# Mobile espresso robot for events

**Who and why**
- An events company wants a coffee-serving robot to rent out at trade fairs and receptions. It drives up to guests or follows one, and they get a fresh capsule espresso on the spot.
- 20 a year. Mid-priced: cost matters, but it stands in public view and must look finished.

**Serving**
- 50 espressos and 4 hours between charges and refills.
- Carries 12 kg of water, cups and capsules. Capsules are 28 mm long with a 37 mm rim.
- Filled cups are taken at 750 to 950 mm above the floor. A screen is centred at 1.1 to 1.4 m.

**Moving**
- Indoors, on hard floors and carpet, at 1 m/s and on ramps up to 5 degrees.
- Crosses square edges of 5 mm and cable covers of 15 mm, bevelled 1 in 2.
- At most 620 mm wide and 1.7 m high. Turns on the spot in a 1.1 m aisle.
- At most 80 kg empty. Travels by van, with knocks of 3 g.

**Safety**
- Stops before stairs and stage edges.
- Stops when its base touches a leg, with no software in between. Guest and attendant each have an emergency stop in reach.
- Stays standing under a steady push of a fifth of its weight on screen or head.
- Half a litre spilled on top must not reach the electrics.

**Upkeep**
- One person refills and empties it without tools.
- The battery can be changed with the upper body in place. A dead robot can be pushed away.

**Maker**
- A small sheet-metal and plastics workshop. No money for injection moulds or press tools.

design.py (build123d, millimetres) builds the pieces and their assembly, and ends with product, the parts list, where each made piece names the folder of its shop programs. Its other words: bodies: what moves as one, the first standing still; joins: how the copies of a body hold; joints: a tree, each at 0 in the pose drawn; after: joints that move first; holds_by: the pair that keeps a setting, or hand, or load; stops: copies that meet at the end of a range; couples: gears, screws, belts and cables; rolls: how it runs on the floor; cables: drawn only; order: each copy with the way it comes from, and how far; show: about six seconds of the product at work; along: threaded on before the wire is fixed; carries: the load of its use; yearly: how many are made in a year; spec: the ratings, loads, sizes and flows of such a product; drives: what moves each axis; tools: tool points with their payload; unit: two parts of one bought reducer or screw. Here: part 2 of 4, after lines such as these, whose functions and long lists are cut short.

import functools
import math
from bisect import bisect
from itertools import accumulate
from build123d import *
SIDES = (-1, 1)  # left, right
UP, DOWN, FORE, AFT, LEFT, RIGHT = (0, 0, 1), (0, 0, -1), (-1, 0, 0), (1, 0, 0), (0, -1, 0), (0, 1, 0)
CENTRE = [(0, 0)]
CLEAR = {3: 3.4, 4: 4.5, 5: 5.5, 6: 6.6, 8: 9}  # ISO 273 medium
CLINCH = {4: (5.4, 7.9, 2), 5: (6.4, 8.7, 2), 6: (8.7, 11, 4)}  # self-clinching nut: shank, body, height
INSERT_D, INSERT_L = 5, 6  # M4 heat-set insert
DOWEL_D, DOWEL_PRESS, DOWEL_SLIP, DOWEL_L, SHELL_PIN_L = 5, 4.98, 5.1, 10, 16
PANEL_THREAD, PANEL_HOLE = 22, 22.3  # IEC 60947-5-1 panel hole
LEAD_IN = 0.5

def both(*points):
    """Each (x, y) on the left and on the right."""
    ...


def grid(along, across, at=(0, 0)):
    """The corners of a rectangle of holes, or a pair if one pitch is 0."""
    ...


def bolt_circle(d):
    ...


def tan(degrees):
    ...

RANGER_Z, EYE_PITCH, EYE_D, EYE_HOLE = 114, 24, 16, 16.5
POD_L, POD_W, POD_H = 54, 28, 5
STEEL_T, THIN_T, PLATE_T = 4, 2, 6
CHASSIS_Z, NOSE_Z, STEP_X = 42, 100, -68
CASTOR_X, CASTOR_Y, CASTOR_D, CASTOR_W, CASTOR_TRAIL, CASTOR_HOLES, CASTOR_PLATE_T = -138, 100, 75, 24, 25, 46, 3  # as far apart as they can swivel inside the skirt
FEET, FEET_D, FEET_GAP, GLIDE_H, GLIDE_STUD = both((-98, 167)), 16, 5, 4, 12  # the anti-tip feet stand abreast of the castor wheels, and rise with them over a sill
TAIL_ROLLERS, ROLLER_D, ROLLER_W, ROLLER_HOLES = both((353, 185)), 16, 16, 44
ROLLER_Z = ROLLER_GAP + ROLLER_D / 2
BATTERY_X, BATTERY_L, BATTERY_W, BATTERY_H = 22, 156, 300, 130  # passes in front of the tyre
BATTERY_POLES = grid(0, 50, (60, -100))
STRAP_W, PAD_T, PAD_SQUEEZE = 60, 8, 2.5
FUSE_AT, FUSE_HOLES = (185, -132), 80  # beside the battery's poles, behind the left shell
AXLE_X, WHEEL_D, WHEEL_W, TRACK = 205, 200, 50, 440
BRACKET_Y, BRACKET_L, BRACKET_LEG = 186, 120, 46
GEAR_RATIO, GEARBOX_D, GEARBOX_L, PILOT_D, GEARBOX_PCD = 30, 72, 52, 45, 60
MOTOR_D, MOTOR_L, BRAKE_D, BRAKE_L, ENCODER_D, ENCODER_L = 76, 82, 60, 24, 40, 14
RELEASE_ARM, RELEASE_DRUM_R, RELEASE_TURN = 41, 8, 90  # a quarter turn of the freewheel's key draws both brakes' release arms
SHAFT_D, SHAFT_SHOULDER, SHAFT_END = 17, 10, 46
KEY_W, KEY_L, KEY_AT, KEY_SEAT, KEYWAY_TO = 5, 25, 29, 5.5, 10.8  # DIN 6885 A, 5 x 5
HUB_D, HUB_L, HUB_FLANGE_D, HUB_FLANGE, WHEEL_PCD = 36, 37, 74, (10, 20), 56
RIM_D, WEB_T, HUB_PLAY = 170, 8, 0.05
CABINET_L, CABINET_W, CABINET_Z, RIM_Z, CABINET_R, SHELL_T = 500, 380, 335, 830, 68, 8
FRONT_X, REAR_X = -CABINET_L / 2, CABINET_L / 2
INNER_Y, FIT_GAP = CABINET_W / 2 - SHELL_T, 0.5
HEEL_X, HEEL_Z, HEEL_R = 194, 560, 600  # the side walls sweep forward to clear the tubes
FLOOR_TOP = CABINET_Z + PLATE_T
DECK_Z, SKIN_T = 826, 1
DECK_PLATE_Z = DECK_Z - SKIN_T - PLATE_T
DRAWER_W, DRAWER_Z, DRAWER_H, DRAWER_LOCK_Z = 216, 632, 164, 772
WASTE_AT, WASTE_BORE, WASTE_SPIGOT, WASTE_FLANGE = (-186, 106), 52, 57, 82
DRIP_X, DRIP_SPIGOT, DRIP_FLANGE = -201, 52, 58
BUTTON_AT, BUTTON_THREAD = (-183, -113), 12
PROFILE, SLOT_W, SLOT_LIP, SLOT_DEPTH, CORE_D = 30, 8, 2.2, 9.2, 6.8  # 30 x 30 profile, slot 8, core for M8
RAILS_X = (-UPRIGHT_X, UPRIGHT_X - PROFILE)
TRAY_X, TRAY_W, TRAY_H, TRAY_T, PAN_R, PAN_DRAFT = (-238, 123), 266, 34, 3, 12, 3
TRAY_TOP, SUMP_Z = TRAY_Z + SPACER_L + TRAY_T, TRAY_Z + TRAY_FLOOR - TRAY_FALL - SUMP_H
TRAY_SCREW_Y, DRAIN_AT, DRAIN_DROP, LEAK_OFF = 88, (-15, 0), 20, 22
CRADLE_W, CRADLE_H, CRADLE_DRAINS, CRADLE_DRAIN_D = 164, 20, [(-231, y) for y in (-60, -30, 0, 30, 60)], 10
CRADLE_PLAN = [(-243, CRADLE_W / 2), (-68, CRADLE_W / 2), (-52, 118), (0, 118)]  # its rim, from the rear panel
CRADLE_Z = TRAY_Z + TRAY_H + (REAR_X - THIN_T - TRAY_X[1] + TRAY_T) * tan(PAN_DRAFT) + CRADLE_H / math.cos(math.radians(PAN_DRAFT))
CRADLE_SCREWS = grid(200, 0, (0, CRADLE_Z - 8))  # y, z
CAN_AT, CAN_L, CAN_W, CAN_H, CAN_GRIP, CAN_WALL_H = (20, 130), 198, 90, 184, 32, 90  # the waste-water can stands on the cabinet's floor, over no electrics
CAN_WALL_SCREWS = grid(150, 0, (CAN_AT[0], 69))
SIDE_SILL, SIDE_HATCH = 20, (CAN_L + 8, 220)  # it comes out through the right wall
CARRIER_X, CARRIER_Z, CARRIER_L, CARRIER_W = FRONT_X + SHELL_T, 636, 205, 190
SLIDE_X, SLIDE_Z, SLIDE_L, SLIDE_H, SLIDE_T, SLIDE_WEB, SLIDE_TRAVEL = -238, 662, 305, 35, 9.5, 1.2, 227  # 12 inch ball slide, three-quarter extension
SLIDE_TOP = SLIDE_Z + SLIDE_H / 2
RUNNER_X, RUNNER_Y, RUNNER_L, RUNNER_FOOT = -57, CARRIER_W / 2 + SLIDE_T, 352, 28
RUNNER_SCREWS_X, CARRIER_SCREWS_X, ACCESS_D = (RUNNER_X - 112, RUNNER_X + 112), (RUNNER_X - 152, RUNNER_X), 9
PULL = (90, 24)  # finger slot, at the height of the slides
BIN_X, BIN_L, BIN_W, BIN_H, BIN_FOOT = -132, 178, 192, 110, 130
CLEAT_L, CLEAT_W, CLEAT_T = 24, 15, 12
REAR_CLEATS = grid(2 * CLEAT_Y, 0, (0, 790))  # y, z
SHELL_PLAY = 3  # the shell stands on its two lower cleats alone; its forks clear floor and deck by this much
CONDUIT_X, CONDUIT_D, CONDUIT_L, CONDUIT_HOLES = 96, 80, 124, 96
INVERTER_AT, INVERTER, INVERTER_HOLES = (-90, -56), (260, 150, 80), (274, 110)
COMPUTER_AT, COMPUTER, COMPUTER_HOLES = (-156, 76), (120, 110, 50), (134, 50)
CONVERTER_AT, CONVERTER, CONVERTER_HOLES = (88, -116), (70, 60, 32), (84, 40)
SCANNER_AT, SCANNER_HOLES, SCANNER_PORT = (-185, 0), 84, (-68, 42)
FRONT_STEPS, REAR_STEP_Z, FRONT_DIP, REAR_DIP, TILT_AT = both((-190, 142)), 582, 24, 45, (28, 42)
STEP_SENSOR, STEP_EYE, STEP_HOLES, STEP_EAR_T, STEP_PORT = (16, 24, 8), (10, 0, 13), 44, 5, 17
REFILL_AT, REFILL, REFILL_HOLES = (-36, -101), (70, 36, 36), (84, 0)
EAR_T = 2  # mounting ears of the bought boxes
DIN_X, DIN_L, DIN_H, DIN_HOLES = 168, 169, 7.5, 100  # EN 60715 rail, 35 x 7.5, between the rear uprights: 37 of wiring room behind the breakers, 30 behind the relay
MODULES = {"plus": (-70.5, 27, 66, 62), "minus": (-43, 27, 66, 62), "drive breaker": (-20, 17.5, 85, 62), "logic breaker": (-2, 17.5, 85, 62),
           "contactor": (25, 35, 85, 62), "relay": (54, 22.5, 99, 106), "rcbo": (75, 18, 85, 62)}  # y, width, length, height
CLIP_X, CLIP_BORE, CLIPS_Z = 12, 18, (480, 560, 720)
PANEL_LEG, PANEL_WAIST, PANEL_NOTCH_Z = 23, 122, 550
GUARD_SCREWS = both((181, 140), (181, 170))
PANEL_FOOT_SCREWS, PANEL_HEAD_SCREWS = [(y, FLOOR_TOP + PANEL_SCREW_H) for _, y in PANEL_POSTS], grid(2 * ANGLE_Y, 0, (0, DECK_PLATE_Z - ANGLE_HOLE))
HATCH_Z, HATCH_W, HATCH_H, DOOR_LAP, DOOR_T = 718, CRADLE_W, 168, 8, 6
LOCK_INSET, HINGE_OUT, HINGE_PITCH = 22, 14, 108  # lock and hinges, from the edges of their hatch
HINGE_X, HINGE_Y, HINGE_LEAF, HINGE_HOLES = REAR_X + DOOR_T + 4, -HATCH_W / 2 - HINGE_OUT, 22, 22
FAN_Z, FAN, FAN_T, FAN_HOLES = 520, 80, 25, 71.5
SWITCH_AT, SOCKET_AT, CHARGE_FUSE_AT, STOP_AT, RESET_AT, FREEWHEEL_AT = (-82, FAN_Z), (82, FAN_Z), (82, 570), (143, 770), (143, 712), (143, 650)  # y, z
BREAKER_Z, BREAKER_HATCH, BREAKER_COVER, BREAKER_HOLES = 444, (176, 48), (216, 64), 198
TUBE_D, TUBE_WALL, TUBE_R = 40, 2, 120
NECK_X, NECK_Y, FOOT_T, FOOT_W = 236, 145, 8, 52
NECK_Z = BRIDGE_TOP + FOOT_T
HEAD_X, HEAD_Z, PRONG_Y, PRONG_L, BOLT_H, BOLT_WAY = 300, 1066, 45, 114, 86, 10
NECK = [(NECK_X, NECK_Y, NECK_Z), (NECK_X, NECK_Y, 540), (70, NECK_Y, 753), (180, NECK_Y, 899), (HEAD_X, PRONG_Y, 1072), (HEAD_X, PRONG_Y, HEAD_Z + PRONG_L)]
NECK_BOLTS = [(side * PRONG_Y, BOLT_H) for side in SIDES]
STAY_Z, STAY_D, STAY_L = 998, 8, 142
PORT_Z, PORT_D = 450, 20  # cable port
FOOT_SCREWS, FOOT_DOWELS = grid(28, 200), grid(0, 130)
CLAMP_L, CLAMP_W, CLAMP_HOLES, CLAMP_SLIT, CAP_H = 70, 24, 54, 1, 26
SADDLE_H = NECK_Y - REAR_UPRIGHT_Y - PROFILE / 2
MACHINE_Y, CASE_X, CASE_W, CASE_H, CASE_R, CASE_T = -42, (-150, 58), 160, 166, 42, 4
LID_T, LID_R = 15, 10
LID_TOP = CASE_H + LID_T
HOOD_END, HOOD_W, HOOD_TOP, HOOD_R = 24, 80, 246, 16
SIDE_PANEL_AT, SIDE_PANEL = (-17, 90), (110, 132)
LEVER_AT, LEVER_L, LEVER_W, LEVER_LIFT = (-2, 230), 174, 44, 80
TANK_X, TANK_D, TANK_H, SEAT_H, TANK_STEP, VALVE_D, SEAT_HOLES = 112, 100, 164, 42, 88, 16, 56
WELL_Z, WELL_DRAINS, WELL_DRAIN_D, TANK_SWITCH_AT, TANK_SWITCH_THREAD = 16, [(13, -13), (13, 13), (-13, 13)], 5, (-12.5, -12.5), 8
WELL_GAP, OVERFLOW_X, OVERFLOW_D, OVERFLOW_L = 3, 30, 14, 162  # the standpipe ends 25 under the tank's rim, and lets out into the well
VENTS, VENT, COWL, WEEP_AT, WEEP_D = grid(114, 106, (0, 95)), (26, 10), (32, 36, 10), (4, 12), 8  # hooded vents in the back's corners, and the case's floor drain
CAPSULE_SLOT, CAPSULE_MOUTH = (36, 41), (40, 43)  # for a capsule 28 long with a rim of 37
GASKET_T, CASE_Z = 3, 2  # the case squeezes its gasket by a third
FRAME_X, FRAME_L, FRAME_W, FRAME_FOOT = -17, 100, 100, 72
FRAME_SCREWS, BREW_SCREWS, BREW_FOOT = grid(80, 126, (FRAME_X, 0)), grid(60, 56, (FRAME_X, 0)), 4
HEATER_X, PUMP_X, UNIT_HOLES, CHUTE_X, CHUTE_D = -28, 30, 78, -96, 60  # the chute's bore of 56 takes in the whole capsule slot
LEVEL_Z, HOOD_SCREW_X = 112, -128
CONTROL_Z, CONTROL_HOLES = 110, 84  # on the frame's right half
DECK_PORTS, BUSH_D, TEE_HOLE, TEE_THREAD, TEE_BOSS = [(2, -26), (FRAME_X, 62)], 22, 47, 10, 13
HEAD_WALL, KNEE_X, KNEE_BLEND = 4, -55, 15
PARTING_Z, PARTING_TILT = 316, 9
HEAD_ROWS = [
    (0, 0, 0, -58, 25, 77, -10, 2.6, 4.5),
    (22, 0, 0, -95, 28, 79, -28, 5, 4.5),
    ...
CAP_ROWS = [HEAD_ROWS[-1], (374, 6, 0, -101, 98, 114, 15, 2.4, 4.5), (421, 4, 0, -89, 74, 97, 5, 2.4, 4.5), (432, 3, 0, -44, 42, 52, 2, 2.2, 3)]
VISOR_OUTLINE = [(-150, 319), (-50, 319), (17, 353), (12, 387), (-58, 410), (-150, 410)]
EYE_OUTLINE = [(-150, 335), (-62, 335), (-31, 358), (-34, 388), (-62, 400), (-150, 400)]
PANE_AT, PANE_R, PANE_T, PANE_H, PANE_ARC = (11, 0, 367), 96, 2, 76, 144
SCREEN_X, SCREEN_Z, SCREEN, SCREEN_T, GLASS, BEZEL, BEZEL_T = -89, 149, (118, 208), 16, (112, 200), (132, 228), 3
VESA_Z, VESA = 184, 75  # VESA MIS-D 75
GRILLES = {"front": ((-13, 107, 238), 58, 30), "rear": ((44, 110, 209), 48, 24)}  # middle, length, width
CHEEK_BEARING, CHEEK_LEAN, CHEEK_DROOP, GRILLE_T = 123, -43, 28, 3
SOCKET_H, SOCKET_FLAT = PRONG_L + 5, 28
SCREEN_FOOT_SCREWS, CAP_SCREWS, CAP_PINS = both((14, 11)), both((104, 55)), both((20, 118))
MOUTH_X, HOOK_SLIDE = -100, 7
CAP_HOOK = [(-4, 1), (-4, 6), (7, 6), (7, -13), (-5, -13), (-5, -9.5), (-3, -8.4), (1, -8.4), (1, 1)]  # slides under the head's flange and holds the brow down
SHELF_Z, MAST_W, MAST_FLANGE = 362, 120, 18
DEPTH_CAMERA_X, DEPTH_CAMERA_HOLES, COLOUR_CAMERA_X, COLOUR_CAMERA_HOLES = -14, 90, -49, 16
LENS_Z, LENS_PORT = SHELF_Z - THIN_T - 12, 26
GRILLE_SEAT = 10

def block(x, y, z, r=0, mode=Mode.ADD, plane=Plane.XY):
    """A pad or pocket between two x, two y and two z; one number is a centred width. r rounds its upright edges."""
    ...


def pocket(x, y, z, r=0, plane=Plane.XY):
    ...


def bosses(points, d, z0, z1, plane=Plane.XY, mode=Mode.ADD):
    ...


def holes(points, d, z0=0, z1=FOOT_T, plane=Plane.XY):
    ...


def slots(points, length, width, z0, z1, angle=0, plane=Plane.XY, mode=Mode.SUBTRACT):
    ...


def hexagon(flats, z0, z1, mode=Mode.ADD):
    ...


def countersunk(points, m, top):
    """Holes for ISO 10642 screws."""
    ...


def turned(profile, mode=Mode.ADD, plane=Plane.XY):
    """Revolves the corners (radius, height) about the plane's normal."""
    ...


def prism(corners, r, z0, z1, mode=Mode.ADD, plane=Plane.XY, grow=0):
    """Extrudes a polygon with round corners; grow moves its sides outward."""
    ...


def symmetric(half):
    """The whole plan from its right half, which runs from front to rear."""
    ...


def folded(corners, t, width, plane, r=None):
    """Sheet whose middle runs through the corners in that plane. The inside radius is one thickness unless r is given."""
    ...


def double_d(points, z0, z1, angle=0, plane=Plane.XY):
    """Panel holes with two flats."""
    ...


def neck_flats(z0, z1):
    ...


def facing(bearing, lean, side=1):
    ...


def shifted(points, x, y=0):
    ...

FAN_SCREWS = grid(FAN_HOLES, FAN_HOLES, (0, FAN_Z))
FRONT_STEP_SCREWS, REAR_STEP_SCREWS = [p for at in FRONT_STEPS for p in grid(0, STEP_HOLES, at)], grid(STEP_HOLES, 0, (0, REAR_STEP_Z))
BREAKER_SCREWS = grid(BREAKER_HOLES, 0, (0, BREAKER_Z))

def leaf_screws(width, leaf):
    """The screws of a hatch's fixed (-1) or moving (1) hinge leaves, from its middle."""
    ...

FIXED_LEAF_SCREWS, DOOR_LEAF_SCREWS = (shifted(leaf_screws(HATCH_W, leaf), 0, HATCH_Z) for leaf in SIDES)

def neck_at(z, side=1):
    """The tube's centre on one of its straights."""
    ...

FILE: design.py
def cradle_form(wall, above=0):
    """The inside of the cradle, down from its rim; with wall, its outside."""
    with BuildPart() as form:
        with BuildSketch(Plane.XY.offset(above)) as rim:
            Polygon(*symmetric(CRADLE_PLAN), align=None)
            fillet(rim.vertices(), PAN_R)
            offset(amount=wall - TRAY_T + above * tan(PAN_DRAFT))
        extrude(amount=TRAY_T - wall - CRADLE_H - above, taper=PAN_DRAFT)
        fillet(form.edges().group_by(Axis.Z)[0], TRAY_T + wall)
    return form.part


def make_canister_cradle():
    """A seamless pan that roofs all the switchgear. It leans forward by its draft, so its back lies flat on the rear panel and it drains into the tray"""
    with BuildPart() as cradle:
        add(cradle_form(TRAY_T))
        add(cradle_form(0, 1), mode=Mode.SUBTRACT)
        holes(CRADLE_DRAINS, CRADLE_DRAIN_D, -CRADLE_H, 0)
        holes(shifted(CRADLE_SCREWS, 0, -CRADLE_Z), CLEAR[4], -2 * TRAY_T, 1, Plane((0, 0, 0), RIGHT, facing(0, -PAN_DRAFT)))
    return cradle.part


def make_can_wall():
    """Keeps the waste can upright and apart from the electrics; the rear upright and the hatch's sill hold its other sides"""
    t, foot = THIN_T / 2, shifted(CAN_WALL_SCREWS, -CAN_AT[0], -CAN_AT[1])
    x, y = -CAN_L / 2 - FIT_GAP - t, -CAN_W / 2 - FIT_GAP - t
    with BuildPart() as wall:
        folded([(y + t - PANEL_LEG, t), (y, t), (y, CAN_WALL_H)], THIN_T, (x + 6, CAN_L / 2), Plane.YZ)
        folded([(x, 30), (x, y), (CAN_L / 2, y)], THIN_T, (6, CAN_WALL_H), Plane.XY)
        holes(foot, CLEAR[4])
    return wall.part


def make_drawer_runner():
    """An angle that carries a slide; the same piece serves both sides"""
    t, z = THIN_T / 2, SLIDE_Z - TRAY_TOP
    with BuildPart() as runner:
        folded([(-RUNNER_FOOT, t), (t, t), (t, SLIDE_TOP - TRAY_TOP)], THIN_T, RUNNER_L, Plane.YZ)
        for side in SIDES:
            slots([(side * (x - RUNNER_X), TRAY_SCREW_Y - RUNNER_Y) for x in RAILS_X], CLEAR[6] + 2, CLEAR[6], 0, THIN_T, 90)
            holes([(side * (x - RUNNER_X), z) for x in CARRIER_SCREWS_X], ACCESS_D, -THIN_T, 0, Plane.XZ)
        holes([(x - RUNNER_X, z) for x in RUNNER_SCREWS_X], CLINCH[4][0], -THIN_T, 0, Plane.XZ)
        slots([(x, 28) for x in (-126, -42, 42, 126)], 60, 28, -THIN_T, 0, plane=Plane.XZ)
    return runner.part


def make_drawer_carrier():
    """Hangs between the slides and carries the bin by its foot"""
    t, y, z, top = THIN_T / 2, (CARRIER_W - THIN_T) / 2, SLIDE_Z - CARRIER_Z, SLIDE_TOP - CARRIER_Z
    middle = BIN_X - CARRIER_X
    with BuildPart() as carrier:
        folded([(t, 70), (t, t), (CARRIER_L, t)], THIN_T, CARRIER_W - 9, Plane.XZ)
        folded([(-y, top), (-y, t), (y, t), (y, top)], THIN_T, (4.5, CARRIER_L), Plane.YZ)
        pocket((middle - BIN_FOOT / 2, middle + BIN_FOOT / 2), BIN_FOOT, (0, THIN_T), 15)
        slots([(0, z)], *PULL, 0, THIN_T, plane=Plane.YZ)
        holes([(x - CARRIER_X, z) for x in CARRIER_SCREWS_X], CLINCH[4][0], -CARRIER_W, CARRIER_W, Plane.XZ)
    return carrier.part


def make_drawer_front():
    middle = DRAWER_Z + DRAWER_H / 2
    with BuildPart() as front:
        block(DRAWER_W - 2, DRAWER_H - 2, (0, SHELL_T), 4)
        double_d([(0, DRAWER_LOCK_Z - middle)], 0, SHELL_T, 90)
        slots([(0, SLIDE_Z - middle)], *PULL, 0, SHELL_T)
    return front.part


def make_rear_panel():
    """Folded in over the hatch, notched where the tubes pass, and screwed on from behind"""
    t, through = THIN_T / 2, (-THIN_T, 0)
    high, fold = DECK_PLATE_Z - FLOOR_TOP - FIT_GAP - t, HATCH_W / 2 + DOOR_LAP
    face = Plane((0, 0, -FLOOR_TOP), RIGHT, AFT)
    with BuildPart() as panel:
        block(through, 2 * (INNER_Y - FIT_GAP), (FIT_GAP, high + t))
        pocket(through, 2 * (fold + THIN_T), (high - 2 * THIN_T, high + t))
        folded([(-t, FIT_GAP), (-t, high), (-PANEL_LEG, high)], THIN_T, 2 * fold, Plane.XZ)
        for y in ((-CABINET_W, -PANEL_WAIST), (PANEL_WAIST, CABINET_W)):
            pocket(y, (0, PANEL_NOTCH_Z), (-PANEL_LEG, 0), 20, face)
        for z, (width, height) in ((HATCH_Z, (HATCH_W, HATCH_H)), (BREAKER_Z, BREAKER_HATCH)):
            pocket(width, (z - height / 2, z + height / 2), through, 8, face)
        for row, length in ((-3, 36), (-2, 56), (-1, 68), (0, 72), (1, 68), (2, 56), (3, 36)):
            slots([(0, FAN_Z + 10 * row)], length, 6, *through, plane=face)
        holes(FAN_SCREWS + PANEL_FOOT_SCREWS + PANEL_HEAD_SCREWS + CRADLE_SCREWS, CLEAR[4], *through, face)
        holes([SOCKET_AT, CHARGE_FUSE_AT, STOP_AT, RESET_AT], PANEL_HOLE, *through, face)
        double_d([SWITCH_AT, FREEWHEEL_AT], *through, plane=face)
        holes([(0, REAR_STEP_Z)], STEP_PORT, *through, face)
        holes(FIXED_LEAF_SCREWS + REAR_STEP_SCREWS + BREAKER_SCREWS, CLINCH[4][0], *through, face)
        slots(REAR_CLEATS, CLEAR[4] + SHELL_PLAY, CLEAR[4], *through, 90, face)  # the shell grows with heat
    return panel.part


def make_breaker_cover():
    with BuildPart() as cover:  # the switchgear is reached only with a tool
        block(*BREAKER_COVER, (0, THIN_T), 8)
        holes(grid(BREAKER_HOLES, 0), CLEAR[4])
    return cover.part


def make_right_guard():
    """Closes the corner where the tube enters the cabinet"""
    t, height, inner = THIN_T / 2, PANEL_NOTCH_Z - FLOOR_TOP - FIT_GAP, PANEL_WAIST + FIT_GAP
    x, outer = HEEL_X - t, INNER_Y - FIT_GAP
    with BuildPart() as guard:
        folded([(HEEL_X - PANEL_LEG, t), (x, t), (x, height - t), (REAR_X - 5, height - t)], THIN_T, (-outer, -inner - 6), Plane.XZ)
        folded([(x, outer), (x, inner + t), (REAR_X - 2.5, inner + t)], THIN_T, (6, height - 6), Plane.XY)
        slots([(REAR_X, NECK_Y)], 2 * (REAR_X - HEEL_X - 7), TUBE_D + 3, height - THIN_T, height)
        slots([(REAR_X, PORT_Z - FLOOR_TOP)], 2 * (REAR_X - NECK_X) + PORT_D + 6, PORT_D + 6, -NECK_Y, 0, plane=Plane.XZ)
        holes(GUARD_SCREWS, CLEAR[4])
    return guard.part


def make_left_guard():
    with BuildPart() as guard:
        mirror(make_right_guard(), Plane.XZ)
    return guard.part


def hatch_door(width, height):
    with BuildPart() as door:
        block(width + 2 * DOOR_LAP, height + 2 * DOOR_LAP, (0, DOOR_T), 12)
        double_d([(width / 2 - LOCK_INSET, 0)], 0, DOOR_T)
        holes(leaf_screws(width, 1), INSERT_D)
    return door.part


def make_service_door():
    return hatch_door(HATCH_W, HATCH_H)


def make_side_door():
    return hatch_door(*SIDE_HATCH)


def make_conduit():
    """Leads the harness from the base across the gap"""
    r = CONDUIT_D / 2
    with BuildPart() as conduit:
        slots(CENTRE, CONDUIT_HOLES + 14, 24, 0, EAR_T, 90, mode=Mode.ADD)
        turned([(0, -CONDUIT_L), (r - 1, -CONDUIT_L), (r, 1 - CONDUIT_L), (r, 0), (r + 3, 0), (r + 3, EAR_T), (0, EAR_T)])
        holes(CENTRE, CONDUIT_D - 6, -CONDUIT_L, EAR_T)
        fillet(conduit.edges().filter_by(GeomType.CIRCLE).filter_by(lambda edge: abs(edge.radius - r + 3) < 0.1), 1.5)
        holes(grid(0, CONDUIT_HOLES), CLEAR[4])
    return conduit.part


def make_waste_chute():
    """Leads stirrers and sachets inward to the bin"""
    with BuildPart() as chute:
        bosses(CENTRE, WASTE_SPIGOT + 20, -3, 0)
        for d, mode in ((WASTE_SPIGOT + 4, Mode.ADD), (WASTE_SPIGOT - 2, Mode.SUBTRACT)):
            with BuildSketch(Plane.XY.offset(-3), Plane((8, -52, -62))):
                Circle(d / 2)
            loft(mode=mode)
        holes(CENTRE, WASTE_SPIGOT - 2, -3, 0)
    return chute.part


WASTE_RING = [(WASTE_BORE / 2, -6), (WASTE_SPIGOT / 2 - LEAD_IN, -6), (WASTE_SPIGOT / 2, LEAD_IN - 6), (WASTE_SPIGOT / 2, 0), (WASTE_FLANGE / 2, 0), (WASTE_FLANGE / 2, 1.5),
              (WASTE_FLANGE / 2 - 1.5, 3), (WASTE_BORE / 2 + 1.5, 3), (WASTE_BORE / 2, 1.5)]
DRIP_CUP = [(4, -12), (DRIP_SPIGOT / 2 - LEAD_IN, -12), (DRIP_SPIGOT / 2, LEAD_IN - 12), (DRIP_SPIGOT / 2, -SKIN_T), (DRIP_FLANGE / 2, -SKIN_T), (DRIP_FLANGE / 2, 0),
            (DRIP_FLANGE / 2 - 5, 0), (4, -3)]  # flush with the deck, so that spills run in
CUP_PEG = [(CLEAR[4] / 2, 0), (24, 0), (24, 8), (21, 24), (CLEAR[4] / 2, 24)]


def revolved(profile):
    with BuildPart() as piece:
        turned(profile)
    return piece.part


def make_waste_ring():
    return revolved(WASTE_RING)


def make_drip_cup():
    return revolved(DRIP_CUP)


def make_cup_peg():
    return revolved(CUP_PEG)


# Neck


def neck_corners(side):
    """The centre line, measured from the middle of the foot."""
    return [Vector(x - NECK_X, side * y, z - NECK_Z) for x, y, z in NECK]


def neck_tube(side):
    corners, stay = neck_corners(side), neck_at(STAY_Z, side) - Vector(NECK_X, 0, NECK_Z)
    with BuildPart() as tube:
        with BuildLine() as path:
            FilletPolyline(*corners, radius=TUBE_R)
        with BuildSketch(Plane(corners[0])):
            Circle(TUBE_D / 2)
            Circle(TUBE_D / 2 - TUBE_WALL, mode=Mode.SUBTRACT)
        sweep(path=path.line)
        holes([(0, PORT_Z - NECK_Z)], PORT_D, 0, -side * NECK_Y, Plane.XZ)
        holes([(stay.X, stay.Z)], STAY_D + 0.2, 0, -stay.Y, Plane.XZ)
        for d, reach in ((CLEAR[5], HEAD_X), (BOLT_WAY, HEAD_X - NECK_X)):  # the bolt's head passes the front wall and clamps the rear one
            holes([(side * PRONG_Y, HEAD_Z + BOLT_H - NECK_Z)], d, 0, reach, Plane.YZ)
    return tube.part


def make_left_tube():
    return neck_tube(-1)


def make_right_tube():
    return neck_tube(1)


def make_neck_stay():
    with BuildPart() as stay:
        Cylinder(STAY_D / 2, STAY_L)
    return stay.part


def make_neck_foot():
    with BuildPart() as foot:
        slots(CENTRE, 2 * NECK_Y + FOOT_W, FOOT_W, 0, FOOT_T, 90, mode=Mode.ADD)
        holes(both((0, NECK_Y)), 24)  # vents the tubes
        holes(FOOT_SCREWS, CLEAR[6])
        holes(FOOT_DOWELS, DOWEL_SLIP)
    return foot.part


def make_clamp_saddle():
    with BuildPart() as saddle:
        block(CLAMP_L, (-SADDLE_H, -CLAMP_SLIT / 2), CLAMP_W, 3)
        holes(CENTRE, TUBE_D, -CLAMP_W, CLAMP_W)
        holes(grid(CLAMP_HOLES, 0) + CENTRE, 6, 0, SADDLE_H, Plane.XZ)
    return saddle.part


def make_clamp_cap():
    with BuildPart() as cap:
        block(CLAMP_L, (CLAMP_SLIT / 2, CAP_H), CLAMP_W, 3)
        holes(CENTRE, TUBE_D, -CLAMP_W, CLAMP_W)
        holes(grid(CLAMP_HOLES, 0), CLEAR[6], -CAP_H, 0, Plane.XZ)
    return cap.part


# Coffee machine


def make_case_wall():
    x, y = CASE_X[0] + CASE_T / 2, (CASE_W - CASE_T) / 2
    with BuildPart() as wall:
        folded([(CASE_X[1], -y), (x, -y), (x, y), (CASE_X[1], y)], CASE_T, (CASE_Z, CASE_H), Plane.XY, CASE_R - CASE_T)
    return wall.part


def make_case_back():
    with BuildPart() as back:
        block(CASE_W - 2 * CASE_T, (CASE_Z, CASE_H), (0, CASE_T))
        slots(VENTS, *VENT, 0, CASE_T)
    return back.part


def make_vent_cowl():
    """Cemented over a vent; its only mouth faces down, 17 below the vent"""
    (wide, high, deep), top, t = COWL, VENT[1] / 2 + 9, THIN_T
    side = Plane((0, 0, 0), UP, FORE)
    with BuildPart() as cowl:
        prism([(0, top - high), (deep, top - high), (deep, top - 8), (0, top)], 0, -wide / 2, wide / 2, plane=side)
        prism([(0, top - high), (deep - t, top - high), (deep - t, top - 9), (0, top - 4)], 0, t - wide / 2, wide / 2 - t, Mode.SUBTRACT, side)
    return cowl.part


def make_overflow_pipe():
    return ring(OVERFLOW_D - 2 * THIN_T, OVERFLOW_D, 0, OVERFLOW_L)


BREW_PORT = (-28, 0)  # the pressure tube's way through the lid


def case_plan(inset=0):
    with BuildSketch() as plan:
        Polygon(*symmetric([(x - side * inset, CASE_W / 2 - inset) for side, x in zip(SIDES, CASE_X)]), align=None)
        fillet(plan.vertices().group_by(Axis.X)[0], CASE_R - inset)
    return plan.sketch


def make_case_gasket():
    with BuildPart() as gasket:  # closed-cell foam that keeps spills from under the case
        extrude(case_plan(-FIT_GAP), GASKET_T)
        extrude(case_plan(CASE_T + FIT_GAP), GASKET_T, mode=Mode.SUBTRACT)
    return gasket.part


def make_case_lid():
    with BuildPart() as lid:
        extrude(case_plan(), LID_T)
        fillet(lid.edges().group_by(Axis.Z)[-1], LID_R)
        holes([(CHUTE_X, 0)], CHUTE_D + 0.2, 0, LID_T)
        holes([BREW_PORT], 16, 0, LID_T)
        holes(BREW_SCREWS, CLEAR[5], 0, LID_T)
    return lid.part


def make_hood():
    y, z = (HOOD_W - CASE_T) / 2, HOOD_TOP - LID_TOP - CASE_T / 2
    with BuildPart() as hood:
        folded([(-y, 0), (-y, z), (y, z), (y, 0)], CASE_T, (CASE_X[0], HOOD_END), Plane.YZ, HOOD_R - CASE_T)
        pocket(*CAPSULE_MOUTH, (z - CASE_T, z + CASE_T), 4, Plane((CHUTE_X, 0, 0)))  # capsule mouth under the lever
        pocket((LEVER_AT[0] - 18, HOOD_END + 10), 22, (z - CASE_T, z + CASE_T), 4)  # the lever's lug
        holes([(HOOD_SCREW_X, CLEAT_W / 2)], CLEAR[5], -HOOD_W, HOOD_W, Plane.XZ)
    return hood.part


def make_hood_end():
    with BuildPart() as end:
        block(HOOD_W, (0, HOOD_TOP - LID_TOP), (0, CASE_T))
        fillet(end.edges().filter_by(Axis.Z).group_by(Axis.Y)[-1], HOOD_R)
    return end.part


def make_side_panel():
    with BuildPart() as panel:
        block(*SIDE_PANEL, (0, THIN_T), 12)
    return panel.part


CHUTE_L = LID_TOP + 40


def make_capsule_chute():
    with BuildPart() as chute:  # drops spent capsules through the deck
        bosses(CENTRE, CHUTE_D, 0, CHUTE_L)
        holes(CENTRE, CHUTE_D - 2 * THIN_T, 0, CHUTE_L)
    return chute.part


def make_machine_frame():
    """One of two halves that take the lever's force and shield the case from the heater"""
    y, t = (FRAME_W - THIN_T) / 2, THIN_T / 2
    with BuildPart() as frame:
        folded([(FRAME_FOOT, t), (y, t), (y, CASE_H - t), (14, CASE_H - t)], THIN_T, FRAME_L, Plane.YZ)
        holes(shifted(FRAME_SCREWS[1::2], -FRAME_X), CLEAR[4])
        holes(shifted(BREW_SCREWS[1::2], -FRAME_X), CLINCH[4][0], CASE_H - THIN_T, CASE_H)
        holes(grid(0, CONTROL_HOLES, (0, CONTROL_Z)), CLINCH[4][0], -FRAME_W, 0, Plane.XZ)
        pocket(56, (-10, 52), (-CASE_W, 0), 6, Plane.XZ)  # leads to heater and pump
    return frame.part


TANK_SEAT = [(TEE_THREAD / 2, -TEE_BOSS), (11, -TEE_BOSS), (12, 1 - TEE_BOSS), (12, 0), (TANK_D / 2, 0), (TANK_D / 2, SEAT_H - 1), (TANK_D / 2 - 1, SEAT_H),
             (TANK_STEP / 2 + 3, SEAT_H), (TANK_STEP / 2, SEAT_H - 5), (TANK_STEP / 2, WELL_Z),
             (VALVE_D / 2 + 1, WELL_Z), (VALVE_D / 2, WELL_Z - 1), (VALVE_D / 2, 8), (TEE_THREAD / 2, 8)]


def make_tank_seat():
    """Its flared well guides the tank before the valve meets the pin, and drains through the deck."""
    with BuildPart() as seat:
        turned(TANK_SEAT)
        countersunk(grid(SEAT_HOLES, 0), 4, WELL_Z)
        holes(WELL_DRAINS, WELL_DRAIN_D, 0, WELL_Z)
        holes([TANK_SWITCH_AT], TANK_SWITCH_THREAD, 0, WELL_Z)
    return seat.part


# Head

PARTING = Plane((0, 0, PARTING_Z), facing(0, PARTING_TILT), facing(180, 90 - PARTING_TILT))

def head_ring(z, tilt, droop, front, rear, half, widest, full_front, full_rear):
    """One closed section of the head, through points at even steps round it."""
    fine = []
    for k in range(401):
        c, s = math.cos(math.pi * k / 400), math.sin(math.pi * k / 400) * (0 < k < 400)
        end, full = (rear, full_rear) if c > 0 else (front, full_front)
        fine.append(Vector(widest + (end - widest) * abs(c) ** (2 / full), half * s ** (2 / full)))
    run = [0, *accumulate((b - a).length for a, b in zip(fine, fine[1:]))]
    spots = [(bisect(run, s := run[-1] * k / 16) - 1, s) for k in range(1, 16)]
    right = [fine[i] + (fine[i + 1] - fine[i]) * ((s - run[i]) / (run[i + 1] - run[i])) for i, s in spots]
    plan = [fine[0], *right, fine[-1], *(Vector(p.X, -p.Y) for p in right[::-1])]
    points = [Vector(p.X, p.Y, z + tan(tilt) * p.X - tan(droop) * (math.hypot(p.X - KNEE_X, KNEE_BLEND) + p.X - KNEE_X) / 2) for p in plan]
    return Wire([Edge.make_spline(points, periodic=True, parameters=list(range(len(points) + 1)))])


def head_loft(rows, wall=0):
    """Runs straight from row to row and rounds each crease; with wall, the room inside."""
    rows = [(z, tilt, droop, front + wall, rear - wall, half - wall, *rest) for z, tilt, droop, front, rear, half, *rest in rows]
    between = [tuple(u + (v - u) * part for u, v in zip(a, b)) for a, b in zip(rows, rows[1:]) for part in (0.14, 0.38, 0.62, 0.86)]
    return Solid.make_loft([head_ring(*row) for row in (rows[0], *between, rows[-1])])


def parting_mouth(z0, z1):
    """The opening in the flange on which head and cap meet"""
    prism(symmetric([(MOUTH_X, 42), (-48, 104), (92, 108)]), 25, z0, z1, Mode.SUBTRACT, PARTING)


def grille_plane(name, side):
    (x, y, z), out = GRILLES[name][0], facing(CHEEK_BEARING, CHEEK_LEAN, side)
    along = facing(0, -CHEEK_DROOP)
    return Plane((x, side * y, z), along - out * along.dot(out), out)


def head_room():
    """The hollow of the head, less its floor, flange, screen seat, tube sockets and grille seats"""
    with BuildPart() as room:
        add(head_loft(HEAD_ROWS, HEAD_WALL))
        split(bisect_by=Plane.XY.offset(24))
        split(bisect_by=PARTING.offset(-8), keep=Keep.BOTTOM)
        pocket((-150, SCREEN_X + 5), 300, (0, SCREEN_Z + BEZEL[1] / 2 + 5))
        pocket(2 * SOCKET_FLAT, 300, (0, SOCKET_H))
        for name, (_, length, width) in GRILLES.items():
            for side in SIDES:
                slots(CENTRE, length + 4, width + 4, -GRILLE_SEAT, 3, plane=grille_plane(name, side))
    return room.part


def make_head():
    with BuildPart() as head:
        add(head_loft(HEAD_ROWS))
        add(head_room(), mode=Mode.SUBTRACT)
        parting_mouth(-10, 1)
        for (w, h), depth in ((BEZEL, SCREEN_X), (SCREEN, SCREEN_X + 8)):
            pocket(w + 1, (SCREEN_Z - (h + 1) / 2, SCREEN_Z + (h + 1) / 2), (-150, depth), 8.5 if depth == SCREEN_X else 3, Plane.YZ)
        for side in SIDES:
            for name, (_, length, width) in GRILLES.items():
                slots(CENTRE, length + 0.4, width + 0.4, -GRILLE_T - 1, 6, plane=grille_plane(name, side))
                slots(CENTRE, length - 5, width - 5, -GRILLE_SEAT - 1, 0, plane=grille_plane(name, side))
            bend = Vector(NECK[3][0] - HEAD_X, side * (NECK_Y - PRONG_Y)).normalized()  # the socket's mouth opens toward the tube's last bend
            slots([Vector(0, side * PRONG_Y) + bend * 7.8], TUBE_D + 17, TUBE_D + 1.5, -1, 58, math.degrees(math.atan2(bend.Y, bend.X)))
        holes(both((-FIT_GAP, PRONG_Y)), TUBE_D + 2 * FIT_GAP, 0, PRONG_L)  # the bolts draw the tubes against the rear wall
        holes(both((0, PRONG_Y)), TUBE_D - 6, 0, SOCKET_H)
        holes(NECK_BOLTS, CLEAR[5], 0, SOCKET_FLAT, Plane.YZ)
        holes(NECK_BOLTS, BOLT_WAY, -SOCKET_FLAT, 0, Plane.YZ)
        pocket(34, (30, SOCKET_H - 14), (-SOCKET_FLAT, 20), 8, Plane.YZ)
        holes(SCREEN_FOOT_SCREWS, INSERT_D, SOCKET_H - 9, SOCKET_H)
        holes(CAP_SCREWS, INSERT_D, -9, 1, PARTING)
        slots(shifted(CAP_PINS, HOOK_SLIDE / 2), HOOK_SLIDE + 6, 5.6, -6, 1, plane=PARTING)
    return head.part


def cap_room():
    with BuildPart() as room:
        add(head_loft(CAP_ROWS, HEAD_WALL))
        split(bisect_by=PARTING.offset(3))
        split(bisect_by=Plane((0, 0, CAP_ROWS[2][0] + 2), z_dir=facing(180, 90 - CAP_ROWS[2][1])), keep=Keep.BOTTOM)
        slots(shifted(CAP_SCREWS, 15), 46, 16, 0, 120, plane=PARTING)
    return room.part


def make_head_cap():
    with BuildPart() as cap:
        add(head_loft(CAP_ROWS))
        add(cap_room(), mode=Mode.SUBTRACT)
        parting_mouth(-1, 4)
        prism(shifted(CAP_HOOK, MOUTH_X), 0, -16, 16, plane=Plane(PARTING.origin, PARTING.x_dir, LEFT))
        prism(VISOR_OUTLINE, 24, -200, 200, Mode.SUBTRACT, Plane.XZ)
        holes(CAP_SCREWS, CLEAR[4], -1, 6, PARTING)
        holes(CAP_SCREWS, 9, 6, 120, PARTING)
        for x, y in CAP_PINS:
            turned([(0, -5), (1.7, -5), (2.5, -4), (2.5, 1), (0, 1)], plane=PARTING.shift_origin(PARTING.from_local_coords((x, y, 0))))
    return cap.part


def make_visor():
    with BuildPart() as visor:
        add(head_loft(CAP_ROWS))
        prism(VISOR_OUTLINE, 23.9, -200, 200, Mode.INTERSECT, Plane.XZ, grow=-0.1)
        holes([PANE_AT[:2]], 2 * PANE_R, 0, 500)
        prism(EYE_OUTLINE, 18, -200, 200, Mode.SUBTRACT, Plane.XZ)
    return visor.part


def make_visor_pane():
    with BuildPart() as pane:
        with BuildSketch(Plane.XZ.rotated((0, 0, 180 - PANE_ARC / 2))):
            with Locations((PANE_R - PANE_T / 2, 0)):
                Rectangle(PANE_T, PANE_H)
        revolve(revolution_arc=PANE_ARC)
        holes([(0, LENS_Z - PANE_AT[2])], LENS_PORT, -2 * PANE_R, 0, Plane.YZ)  # the colour camera looks out here
    return pane.part


def make_screen_bezel():
    with BuildPart() as bezel:
        block(*BEZEL, (0, BEZEL_T), 8)
        pocket(GLASS[0] + 1, GLASS[1] + 1, (0, BEZEL_T), 2)
    return bezel.part


def grille(name):
    _, length, width = GRILLES[name]
    with BuildPart() as plate:
        slots(CENTRE, length, width, 0, GRILLE_T, mode=Mode.ADD)
        slots([(0, y) for y in (-6, 0, 6)], length - 20, 3, 0, GRILLE_T)
    return plate.part


def make_front_grille():
    return grille("front")


def make_rear_grille():
    return grille("rear")


def make_screen_bracket():
    x, t = SCREEN_X + SCREEN_T + THIN_T / 2, THIN_T / 2
    with BuildPart() as bracket:
        folded([(x, VESA_Z + 48 - SOCKET_H), (x, t), (24, t)], THIN_T, VESA + 21, Plane.XZ)
        for y in ((-VESA, -22), (22, VESA)):
            pocket((-24, 40), y, (0, THIN_T), 10)  # clear of the tubes' mouths
        holes(SCREEN_FOOT_SCREWS, CLEAR[4])
        holes(grid(VESA, VESA, (0, VESA_Z - SOCKET_H)), CLEAR[4], x - t, x + t, Plane.YZ)
    return bracket.part


def make_camera_mast():
    """A channel bolted across both tubes; its shelf carries the cameras"""
    x, y, z = SOCKET_FLAT + THIN_T / 2, (MAST_W - THIN_T) / 2, SHELF_Z - THIN_T / 2
    web, shelf, foot, tip = (SOCKET_FLAT, SOCKET_FLAT + THIN_T), (SHELF_Z - THIN_T, SHELF_Z), BOLT_H - 10, SOCKET_FLAT + MAST_FLANGE
    with BuildPart() as mast:
        folded([(x, foot), (x, z), (COLOUR_CAMERA_X - 6, z)], THIN_T, MAST_W - 9, Plane.XZ)
        folded([(tip, -y), (x, -y), (x, y), (tip, y)], THIN_T, (BOLT_H, SHELF_Z - 6), Plane.XY)
        holes(NECK_BOLTS, CLINCH[5][0], *web, Plane.YZ)
        holes(grid(0, DEPTH_CAMERA_HOLES, (DEPTH_CAMERA_X, 0)) + grid(0, COLOUR_CAMERA_HOLES, (COLOUR_CAMERA_X, 0)), CLEAR[3], *shelf)
        slots([(SCREEN_FOOT_SCREWS[0][0], 0)], 44, 14, *shelf, 90)  # for the driver
    return mast.part


def make_camera_baffle():
    with BuildPart() as baffle:  # stops the pane from mirroring the depth camera's projector into its receiver
        block((-48, 0), (4, 28), (0, PAD_T), 1)
    return baffle.part


# Bought gearmotor, from the output inward

MOTOR_END = -GEARBOX_L - MOTOR_L
BRAKE_END, BRAKE_MID = MOTOR_END - BRAKE_L, MOTOR_END - BRAKE_L / 2
OUTPUT_BEARINGS, ROTOR_BEARINGS = (-24, -13), (MOTOR_END + 1, -GEARBOX_L - 8)


def ring(bore, d, z0, z1):
    return revolved([(bore / 2, z0), (d / 2, z0), (d / 2, z1), (bore / 2, z1)])


def make_gearbox():
    with BuildPart() as case:
        turned([(8, -GEARBOX_L), (GEARBOX_D / 2, -GEARBOX_L), (GEARBOX_D / 2, 0), (PILOT_D / 2, 0), (PILOT_D / 2, 3), (PILOT_D / 2 - LEAD_IN, 3.5), (17.5, 3.5), (17.5, -24), (14, -24), (14, -26),
                (24, -26), (24, 2 - GEARBOX_L), (8, 2 - GEARBOX_L)])
        holes(bolt_circle(GEARBOX_PCD), 6, -15, 0)
    return case.part


def make_output_shaft():
    r = (SHAFT_D - 0.04) / 2  # slides in the hub's 17 H7
    with BuildPart() as shaft:
        turned([(0, -36), (6, -36), (6, -48), (23, -48), (23, -27), (10, -27), (10, -24), (r, -24), (r, -3), (11, -3), (11, SHAFT_SHOULDER), (r, SHAFT_SHOULDER), (r, SHAFT_END - 1), (r - 1, SHAFT_END), (0, SHAFT_END)])
        slots([(0, KEY_AT)], KEY_L, KEY_W, KEY_SEAT, SHAFT_D, 90, Plane.YZ)
        holes(CENTRE, 6, SHAFT_END - 18, SHAFT_END)
    return shaft.part


def make_output_bearing():
    return ring(SHAFT_D, 35, 0, 10)  # 6003-2RS


def make_shaft_seal():
    return ring(22.05, 35, -2, 3)


def make_rotor_bearing():
    return ring(8, 22, 0, 7)  # 608-2Z


def make_stator():
    front, rear = -GEARBOX_L, MOTOR_END
    with BuildPart() as stator:
        turned([(11, rear), (MOTOR_D / 2 - 2, rear), (MOTOR_D / 2, rear + 2), (MOTOR_D / 2, front), (11, front), (11, front - 8), (27, front - 8), (27, rear + 8), (11, rear + 8)])
        for x in ((-MOTOR_D / 2 - 5, -30), (30, MOTOR_D / 2 + 5)):
            block(x, 16, (rear + 6, rear + 26), 2)  # brush caps
    return stator.part


def make_rotor():
    r, tail = 3.98, BRAKE_END - ENCODER_L + 3
    return revolved([(0, tail), (r, tail), (r, MOTOR_END + 8), (6, MOTOR_END + 8), (6, MOTOR_END + 10), (12, MOTOR_END + 10), (12, MOTOR_END + 22), (26, MOTOR_END + 22), (26, -64), (6, -64), (6, -60), (r, -60),
                     (r, -50), (5.5, -50), (5.5, -37), (0, -37)])


def make_brake():
    with BuildPart() as brake:
        bosses(CENTRE, BRAKE_D, BRAKE_END, MOTOR_END)
        for x in ((-26, -22), (22, 26)):
            block(x, (0, RELEASE_ARM + 6), (BRAKE_MID - 6, BRAKE_MID + 6))  # the release cable's sheath ends here, on either hand
        holes([(RELEASE_ARM, BRAKE_MID)], 5.5, -BRAKE_D, BRAKE_D, Plane.YZ)
        turned([(20, BRAKE_MID - 2.05), (BRAKE_D / 2, BRAKE_MID - 2.05), (BRAKE_D / 2, BRAKE_MID + 2.05), (20, BRAKE_MID + 2.05)], Mode.SUBTRACT)
        holes(CENTRE, 8.2, BRAKE_END, MOTOR_END)
    return brake.part


def make_brake_release():
    """A ramp ring that lifts the brake's armature when its arm is drawn aside; the brake's springs return it."""
    faces = BRAKE_MID - 2, BRAKE_MID + 2
    with BuildPart() as release:
        bosses(CENTRE, BRAKE_D - 4, *faces)
        block(8, (0, RELEASE_ARM + 5), faces, 2)
        holes(CENTRE, 40.1, *faces)
    return release.part


def make_encoder():
    tail = BRAKE_END - ENCODER_L
    return revolved([(0, tail), (ENCODER_D / 2, tail), (ENCODER_D / 2, BRAKE_END), (4.1, BRAKE_END), (4.1, tail + 2), (0, tail + 2)])


def make_key():
    with BuildPart() as key:
        slots([(0, KEY_AT)], KEY_L, KEY_W, KEY_SEAT, KEY_SEAT + KEY_W, 90, Plane.YZ, Mode.ADD)
    return key.part


# Bought wheels

WHEEL_MID, WEB_AT = TRACK / 2 - BRACKET_Y, SHAFT_SHOULDER + HUB_FLANGE[1]


def make_wheel_rim():
    inner, outer, r = WHEEL_MID - WHEEL_W / 2, WHEEL_MID + WHEEL_W / 2, RIM_D / 2
    with BuildPart() as rim:
        turned([(HUB_D / 2, WEB_AT), (r - 8, WEB_AT), (r - 5, inner), (r, inner), (r, outer), (r - 5, outer), (r - 8, WEB_AT + WEB_T), (HUB_D / 2, WEB_AT + WEB_T)])
        holes(bolt_circle(WHEEL_PCD), CLEAR[6], inner, outer)
        with PolarLocations(57, 6):
            Hole(14)
    return rim.part


def make_tyre():
    with BuildPart() as tyre:
        bosses(CENTRE, WHEEL_D, WHEEL_MID - WHEEL_W / 2, WHEEL_MID + WHEEL_W / 2)
        fillet(tyre.edges().filter_by(GeomType.CIRCLE), 10)
        Hole(RIM_D / 2)
    return tyre.part


def make_castor_plate():
    with BuildPart() as plate:
        block(60, 60, (NOSE_Z - CASTOR_PLATE_T, NOSE_Z), 6)
        turned([(0, NOSE_Z - 17), (10, NOSE_Z - 17), (10, NOSE_Z - 14), (6, NOSE_Z - 14), (6, NOSE_Z - 7), (21, NOSE_Z - 7), (21, NOSE_Z), (0, NOSE_Z)])
        holes(grid(CASTOR_HOLES, CASTOR_HOLES), CLEAR[6], 0, NOSE_Z)
    return plate.part


def make_castor_fork():
    crown, axle = (NOSE_Z - 13.95, NOSE_Z - 7.05), CASTOR_D / 2
    with BuildPart() as fork:
        prism([(-14, crown[1]), (-14, crown[0] - 6), (CASTOR_TRAIL - 6, axle - 9), (CASTOR_TRAIL + 11, axle - 9), (16, crown[1])], 3, -16, 16, plane=Plane.XZ)
        pocket(CASTOR_D * 2, CASTOR_W + 3, (0, crown[0]))
        bosses(CENTRE, 44, *crown)
        holes(CENTRE, 12.1, *crown)
        bosses([(CASTOR_TRAIL, axle)], 8, -16, 16, Plane.XZ)
    return fork.part


def make_castor_wheel():
    r, w = CASTOR_D / 2, CASTOR_W / 2
    half = [(4.05, w + 1.3), (9, w + 1.3), (12, w - 3), (r - 10, w - 3), (r - 8, w), (r - 3, w), (r, w - 4)]
    return revolved([(x, -z) for x, z in half] + half[::-1])


def make_roller_fork():
    cheek = ROLLER_W / 2 + 2.5
    with BuildPart() as fork:
        block(24, ROLLER_HOLES + 14, (CHASSIS_Z - THIN_T, CHASSIS_Z), 4)
        prism([(-12, CHASSIS_Z), (-5, ROLLER_Z - 5), (5, ROLLER_Z - 5), (12, CHASSIS_Z)], 0, -cheek, cheek, plane=Plane.XZ)
        pocket(40, ROLLER_W + 0.4, (0, CHASSIS_Z - THIN_T))
        bosses([(0, ROLLER_Z)], 6, -cheek, cheek, Plane.XZ)
        holes(grid(0, ROLLER_HOLES), CLEAR[6], 0, CHASSIS_Z)
    return fork.part


def make_tail_roller():
    with BuildPart() as roller:
        Cylinder(ROLLER_D / 2, ROLLER_W)
        fillet(roller.edges().filter_by(GeomType.CIRCLE), 3)
        Hole(3.05)
    return roller.part


def make_glide():
    r = FEET_D / 2
    return revolved([(0, -GLIDE_H), (r - 3, -GLIDE_H), (r, -1), (r, 0), (3, 0), (3, GLIDE_STUD - LEAD_IN), (3 - LEAD_IN, GLIDE_STUD), (0, GLIDE_STUD)])


# Bought electrics unless said


def make_battery():
    with BuildPart() as pack:
        block(BATTERY_L, BATTERY_W, (0, BATTERY_H))
        fillet(pack.edges(), 5)
        bosses(BATTERY_POLES, 16, BATTERY_H, BATTERY_H + 14)
    return pack.part


def eared_box(size, ears, fins=0):
    """A boxed unit on a plate whose ends stand out as ears for M4 screws."""
    length, width, height = size
    with BuildPart() as unit:
        block(length, width, (0, height), 4)
        block(ears[0] + 10, width, (0, EAR_T), 3)
        holes(grid(*ears), CLEAR[4])
        for k in range(fins):
            y = (k - (fins - 1) / 2) * 10
            pocket(length, (y - 3, y + 3), (height - 6, height))
    return unit.part


def make_inverter():
    return eared_box(INVERTER, INVERTER_HOLES, 13)


def make_computer():
    return eared_box(COMPUTER, COMPUTER_HOLES, 9)


def make_converter():
    return eared_box(CONVERTER, CONVERTER_HOLES)


def make_refill_pump():
    return eared_box(REFILL, REFILL_HOLES)


def make_speaker():
    _, length, width = GRILLES["front"]
    with BuildPart() as speaker:
        slots(CENTRE, length, width, -4, 0, mode=Mode.ADD)
        slots(CENTRE, length - 7, width - 7, -2, 0)
        bosses(CENTRE, 20, -14, -4)
    return speaker.part


def make_fuse():
    return eared_box((FUSE_HOLES - 16, 30, 24), (FUSE_HOLES, 0))


def make_brew_control():
    return eared_box((CONTROL_HOLES - 14, 70, 20), (CONTROL_HOLES, 0))


def make_scanner():
    with BuildPart() as scanner:
        slots(CENTRE, SCANNER_HOLES + 12, 20, 0, EAR_T, 90, mode=Mode.ADD)
        turned([(0, 0), (36, 0), (36, 20), (34, 20), (34, 22), (36, 22), (35, 38), (32, 41), (0, 41)])
        holes(grid(0, SCANNER_HOLES), CLEAR[4])
    return scanner.part


def make_ranger():
    """Its two transducers are the eyes in each pod."""
    with BuildPart() as ranger:
        block(20, 43, (-9.6, -8), 1)
        bosses(grid(0, EYE_PITCH), EYE_D, -8, POD_H - 0.5)
        block(12, 6, (-15, -9.6))
    return ranger.part


def make_step_sensor():
    high, wide, deep = STEP_SENSOR
    with BuildPart() as sensor:
        block(high, wide, (-deep, 0), 1)
        slots(CENTRE, 10, 5, -0.5, 0, 90)
    return sensor.part


def make_leak_sensor():
    return revolved([(0, 0), (15, 0), (15, 8), (12, 11), (0, 11)])


def make_tilt_sensor():
    with BuildPart() as sensor:
        block(24, 24, (0, 8), 2)
    return sensor.part


def make_level_sensor():
    with BuildPart() as sensor:
        block(48, 20, (0, 6), 2)
    return sensor.part


def make_din_rail():
    half = [(17.5, DIN_H), (17.5, DIN_H - 1), (13.5, DIN_H - 1), (13.5, 0)]
    with BuildPart() as rail:
        prism([(12.5, 1), (12.5, DIN_H), *half, *((-x, z) for x, z in half[::-1]), (-12.5, DIN_H), (-12.5, 1)], 0, -DIN_L / 2, DIN_L / 2, plane=Plane.XZ)
        holes(grid(0, DIN_HOLES), CLEAR[4])
    return rail.part


def din_module(name):
    _, width, length, height = MODULES[name]
    with BuildPart() as module:
        block(length, width, (-4, height))
        block(24, width, (height, height + 8))
        pocket(35, width, (-1, 0))
        pocket(34, width, (-4, 0))  # the clip's barbs reach under the rail's lips
    return module.part


def make_bus_block():
    return din_module("plus")


def make_breaker():
    return din_module("drive breaker")


def make_contactor():
    return din_module("contactor")


def make_safety_relay():
    return din_module("relay")


def make_rcbo():
    return din_module("rcbo")


def make_fan():
    with BuildPart() as fan:
        block(FAN, FAN, (0, FAN_T), 4)
        holes(CENTRE, FAN - 4, 0, FAN_T)
        bosses(CENTRE, 32, 1, FAN_T)
        for angle in (45, 135):
            slots(CENTRE, FAN, 4, FAN_T - 3, FAN_T, angle, mode=Mode.ADD)
        holes(grid(FAN_HOLES, FAN_HOLES), 4, 0, FAN_T)
    return fan.part


NECK_R = PANEL_THREAD / 2  # the threaded neck of a panel part; the panel's outer face is z = 0


def make_stop_button():
    return revolved([(0, -44), (10, -44), (10, -14), (NECK_R, -14), (NECK_R, 0), (15, 0), (15, 8), (10, 10), (10, 17), (20, 18), (20, 24), (14, 29), (0, 30)])


def make_charge_socket():
    return revolved([(0, -26), (9, -26), (9, -14), (NECK_R, -14), (NECK_R, 0), (14, 0), (14, 3), (8, 3), (8, -10), (0, -10)])


def make_charge_fuse():
    return revolved([(0, -48), (9, -48), (9, -14), (NECK_R, -14), (NECK_R, 0), (14, 0), (14, 3), (10, 3), (10, 12), (0, 12)])


def make_reset_button():
    return revolved([(0, -36), (10, -36), (10, -14), (NECK_R, -14), (NECK_R, 0), (14, 0), (14, 8), (11, 8), (11, 6), (0, 6)])


DRUM_ROWS = (-13, -21)  # where the two release cables lie on the freewheel's drum


def make_freewheel_case():
    """Its tumblers, detent and break contact are inside. The key comes out only with the brakes on."""
    with BuildPart() as case:
        turned([(0, -32), (20, -32), (20, -THIN_T), (NECK_R, -THIN_T), (NECK_R, 8), (6, 8), (6, -7.95), (13, -7.95), (13, -26.05), (0, -26.05)])
        neck_flats(-THIN_T, 8)
        holes([(-RELEASE_DRUM_R, z) for z in DRUM_ROWS], 5.5, 0, 20, Plane.XZ)
    return case.part


def make_freewheel_drum():
    with BuildPart() as drum:
        turned([(0, -26), (RELEASE_DRUM_R - 1, -26), (RELEASE_DRUM_R - 1, -8), (5.95, -8), (5.95, 8), (0, 8)])
        pocket(8, 2, (-6, 8))  # keyway
    return drum.part


def make_brew_button():
    return revolved([(0, -20), (4.5, -20), (4.5, -12), (BUTTON_THREAD / 2, -12), (BUTTON_THREAD / 2, 0), (7.5, 0), (7, 1.5), (4, 1.5), (4, 2.5), (0, 3)])


def make_earth_lug():
    with BuildPart() as lug:
        slots([(5, 0)], 19, 9, 0, EAR_T, mode=Mode.ADD)
        holes(CENTRE, CLEAR[4])
    return lug.part


def make_main_switch():
    with BuildPart() as switch:
        block(50, 50, (-48, -THIN_T), 6)
        bosses(CENTRE, PANEL_THREAD, -THIN_T, 10)
        neck_flats(-THIN_T, 10)
        block(6, 20, (10, 30), 2)
    return switch.part


def make_lock_body():
    with BuildPart() as body:
        turned([(7, -16), (NECK_R, -16), (NECK_R, 0), (13, 0), (12, 2.5), (8.5, 2.5), (8.5, 0), (7, 0)])
        neck_flats(-16, 0)
    return body.part


def make_lock_plug():
    with BuildPart() as plug:
        turned([(0, -16.1), (6.95, -16.1), (6.95, 0.05), (8.4, 0.05), (8.4, 2.5), (0, 2.5)])
        block(8, 8, (-19, -16))
        pocket(9, 2, (-8, 3))
    return plug.part


def lock_cam(behind):
    grip = -behind - 1
    with BuildPart() as cam:
        prism([(-9, -18.1), (20, -18.1), (20, grip - 2), (34, grip - 2), (34, grip), (18, grip), (18, -16.1), (-9, -16.1)], 0, -8, 8, plane=Plane.XZ)
        pocket(8, 8, (-19, -16))
    return cam.part


def make_lock_cam():
    return lock_cam(SHELL_T)


def make_side_cam():
    return lock_cam(DOOR_T + SHELL_T)


def make_panel_nut():
    with BuildPart() as nut:
        hexagon(27, 0, 5)
        holes(CENTRE, PANEL_THREAD)
    return nut.part


def make_hinge_block():
    with BuildPart() as leaf:
        block((REAR_X - HINGE_X, 0), (-HINGE_LEAF - 7, -5), 40)
        block((-4, 0), (-5, 0), 40)
        bosses(CENTRE, 8, -20, 20)
        pocket(20, (-5, 5), 16.2)
        bosses(CENTRE, 4, -10, 10)
        holes(grid(0, HINGE_HOLES, (-HINGE_LEAF, 0)), CLEAR[4], -12, 0, Plane.YZ)
    return leaf.part


def make_hinge_leaf():
    with BuildPart() as leaf:
        block((-4, 0), (6, HINGE_LEAF + 7), 40)
        block((-4, 0), (0, 6), 16)
        bosses(CENTRE, 8, -8, 8)
        holes(CENTRE, 4.1, -8, 8)
        holes(grid(0, HINGE_HOLES, (HINGE_LEAF, 0)), CLEAR[4], -12, 0, Plane.YZ)
    return leaf.part


def slide_holes(own, other):
    """A slide member's screw holes, and those through which the other member's screws are driven."""
    for spots, d in ((own, CLEAR[4]), (other, ACCESS_D)):
        holes([(x - SLIDE_X, 0) for x in spots], d, -SLIDE_T, 0, Plane.XZ)


def make_slide_rail():
    """The fixed member; y runs outward from the drawer's side. The balls aren't drawn"""
    with BuildPart() as rail:
        block((0, SLIDE_L), (1.5, SLIDE_T), SLIDE_H)
        pocket((0, SLIDE_L - 2), (0, SLIDE_T - SLIDE_WEB), 25)
        pocket((0, SLIDE_L - 2), (2.95, 7.05), 30.1)
        block((0, 3), (4, SLIDE_T), (5, 9))  # out-stop
        slide_holes(RUNNER_SCREWS_X, CARRIER_SCREWS_X)
    return rail.part


def make_slide_arm():
    with BuildPart() as arm:
        block((0, SLIDE_L - 2), (0, 7), 24)
        block((0, SLIDE_L - 2), (3, 7), 30)
        pocket((0, SLIDE_L), (SLIDE_WEB, SLIDE_T), 20)
        block((SLIDE_TRAVEL + 3, SLIDE_TRAVEL + 6), (0, 7), (5, 9))
        slide_holes(CARRIER_SCREWS_X, RUNNER_SCREWS_X)
    return arm.part


def make_grommet():
    return revolved([(8, -8), (9.5, -8), (PORT_D / 2 + 1, -6), (PORT_D / 2, -6), (PORT_D / 2, 0), (12, 0), (12, 2), (8, 2)])


def make_cable_bush():
    """Its collar stands higher than the cabinet's rim."""
    r, barb, collar = BUSH_D / 2, -PLATE_T - 0.3, 8
    return revolved([(r - 1.2, -10), (r - LEAD_IN, -10), (r + 0.35, barb), (r, barb), (r, 0), (r + 1.5, 0), (r + 1.5, collar), (r - LEAD_IN, collar), (r - 1.2, collar - 1.5)])


def make_cable_clip():
    """Its barbed foot snaps into a slot whose face is x = 0."""
    foot = [(2, 3.9), (-SLOT_LIP - 0.1, 3.9), (-SLOT_LIP - 0.1, 4.5), (-5, 3.4), (-5, 2.7), (2, 2.7)]
    with BuildPart() as clip:
        bosses([(CLIP_X, 0)], CLIP_BORE + 3, -5, 5)
        block((0, 3), 14, 10)
        holes([(CLIP_X, 0)], CLIP_BORE, -5, 5)
        for side in SIDES:
            prism([(x, side * y) for x, y in foot], 0, -5, 5)
    return clip.part


def make_screen():
    """The portrait display in the head's front."""
    with BuildPart() as screen:
        block(*SCREEN, (-SCREEN_T, 0), 3)
        block(*GLASS, (0, BEZEL_T), 2)
        holes(grid(VESA, VESA, (0, VESA_Z - SCREEN_Z)), 4, -SCREEN_T, 8 - SCREEN_T)
    return screen.part


def make_depth_camera():
    with BuildPart() as camera:
        block(34, 160, (0, 28), 14)
        holes([(y, 14) for y in (-38, 38)], 14, -17, -15, Plane.YZ)
        holes(grid(0, DEPTH_CAMERA_HOLES), 3)
    return camera.part


def make_colour_camera():
    with BuildPart() as camera:
        block(20, 26, (-24, 0), 3)
        bosses([(0, -12)], 18, -26, 0, Plane.YZ)
        holes(grid(0, COLOUR_CAMERA_HOLES), 3, -8, 0)
    return camera.part
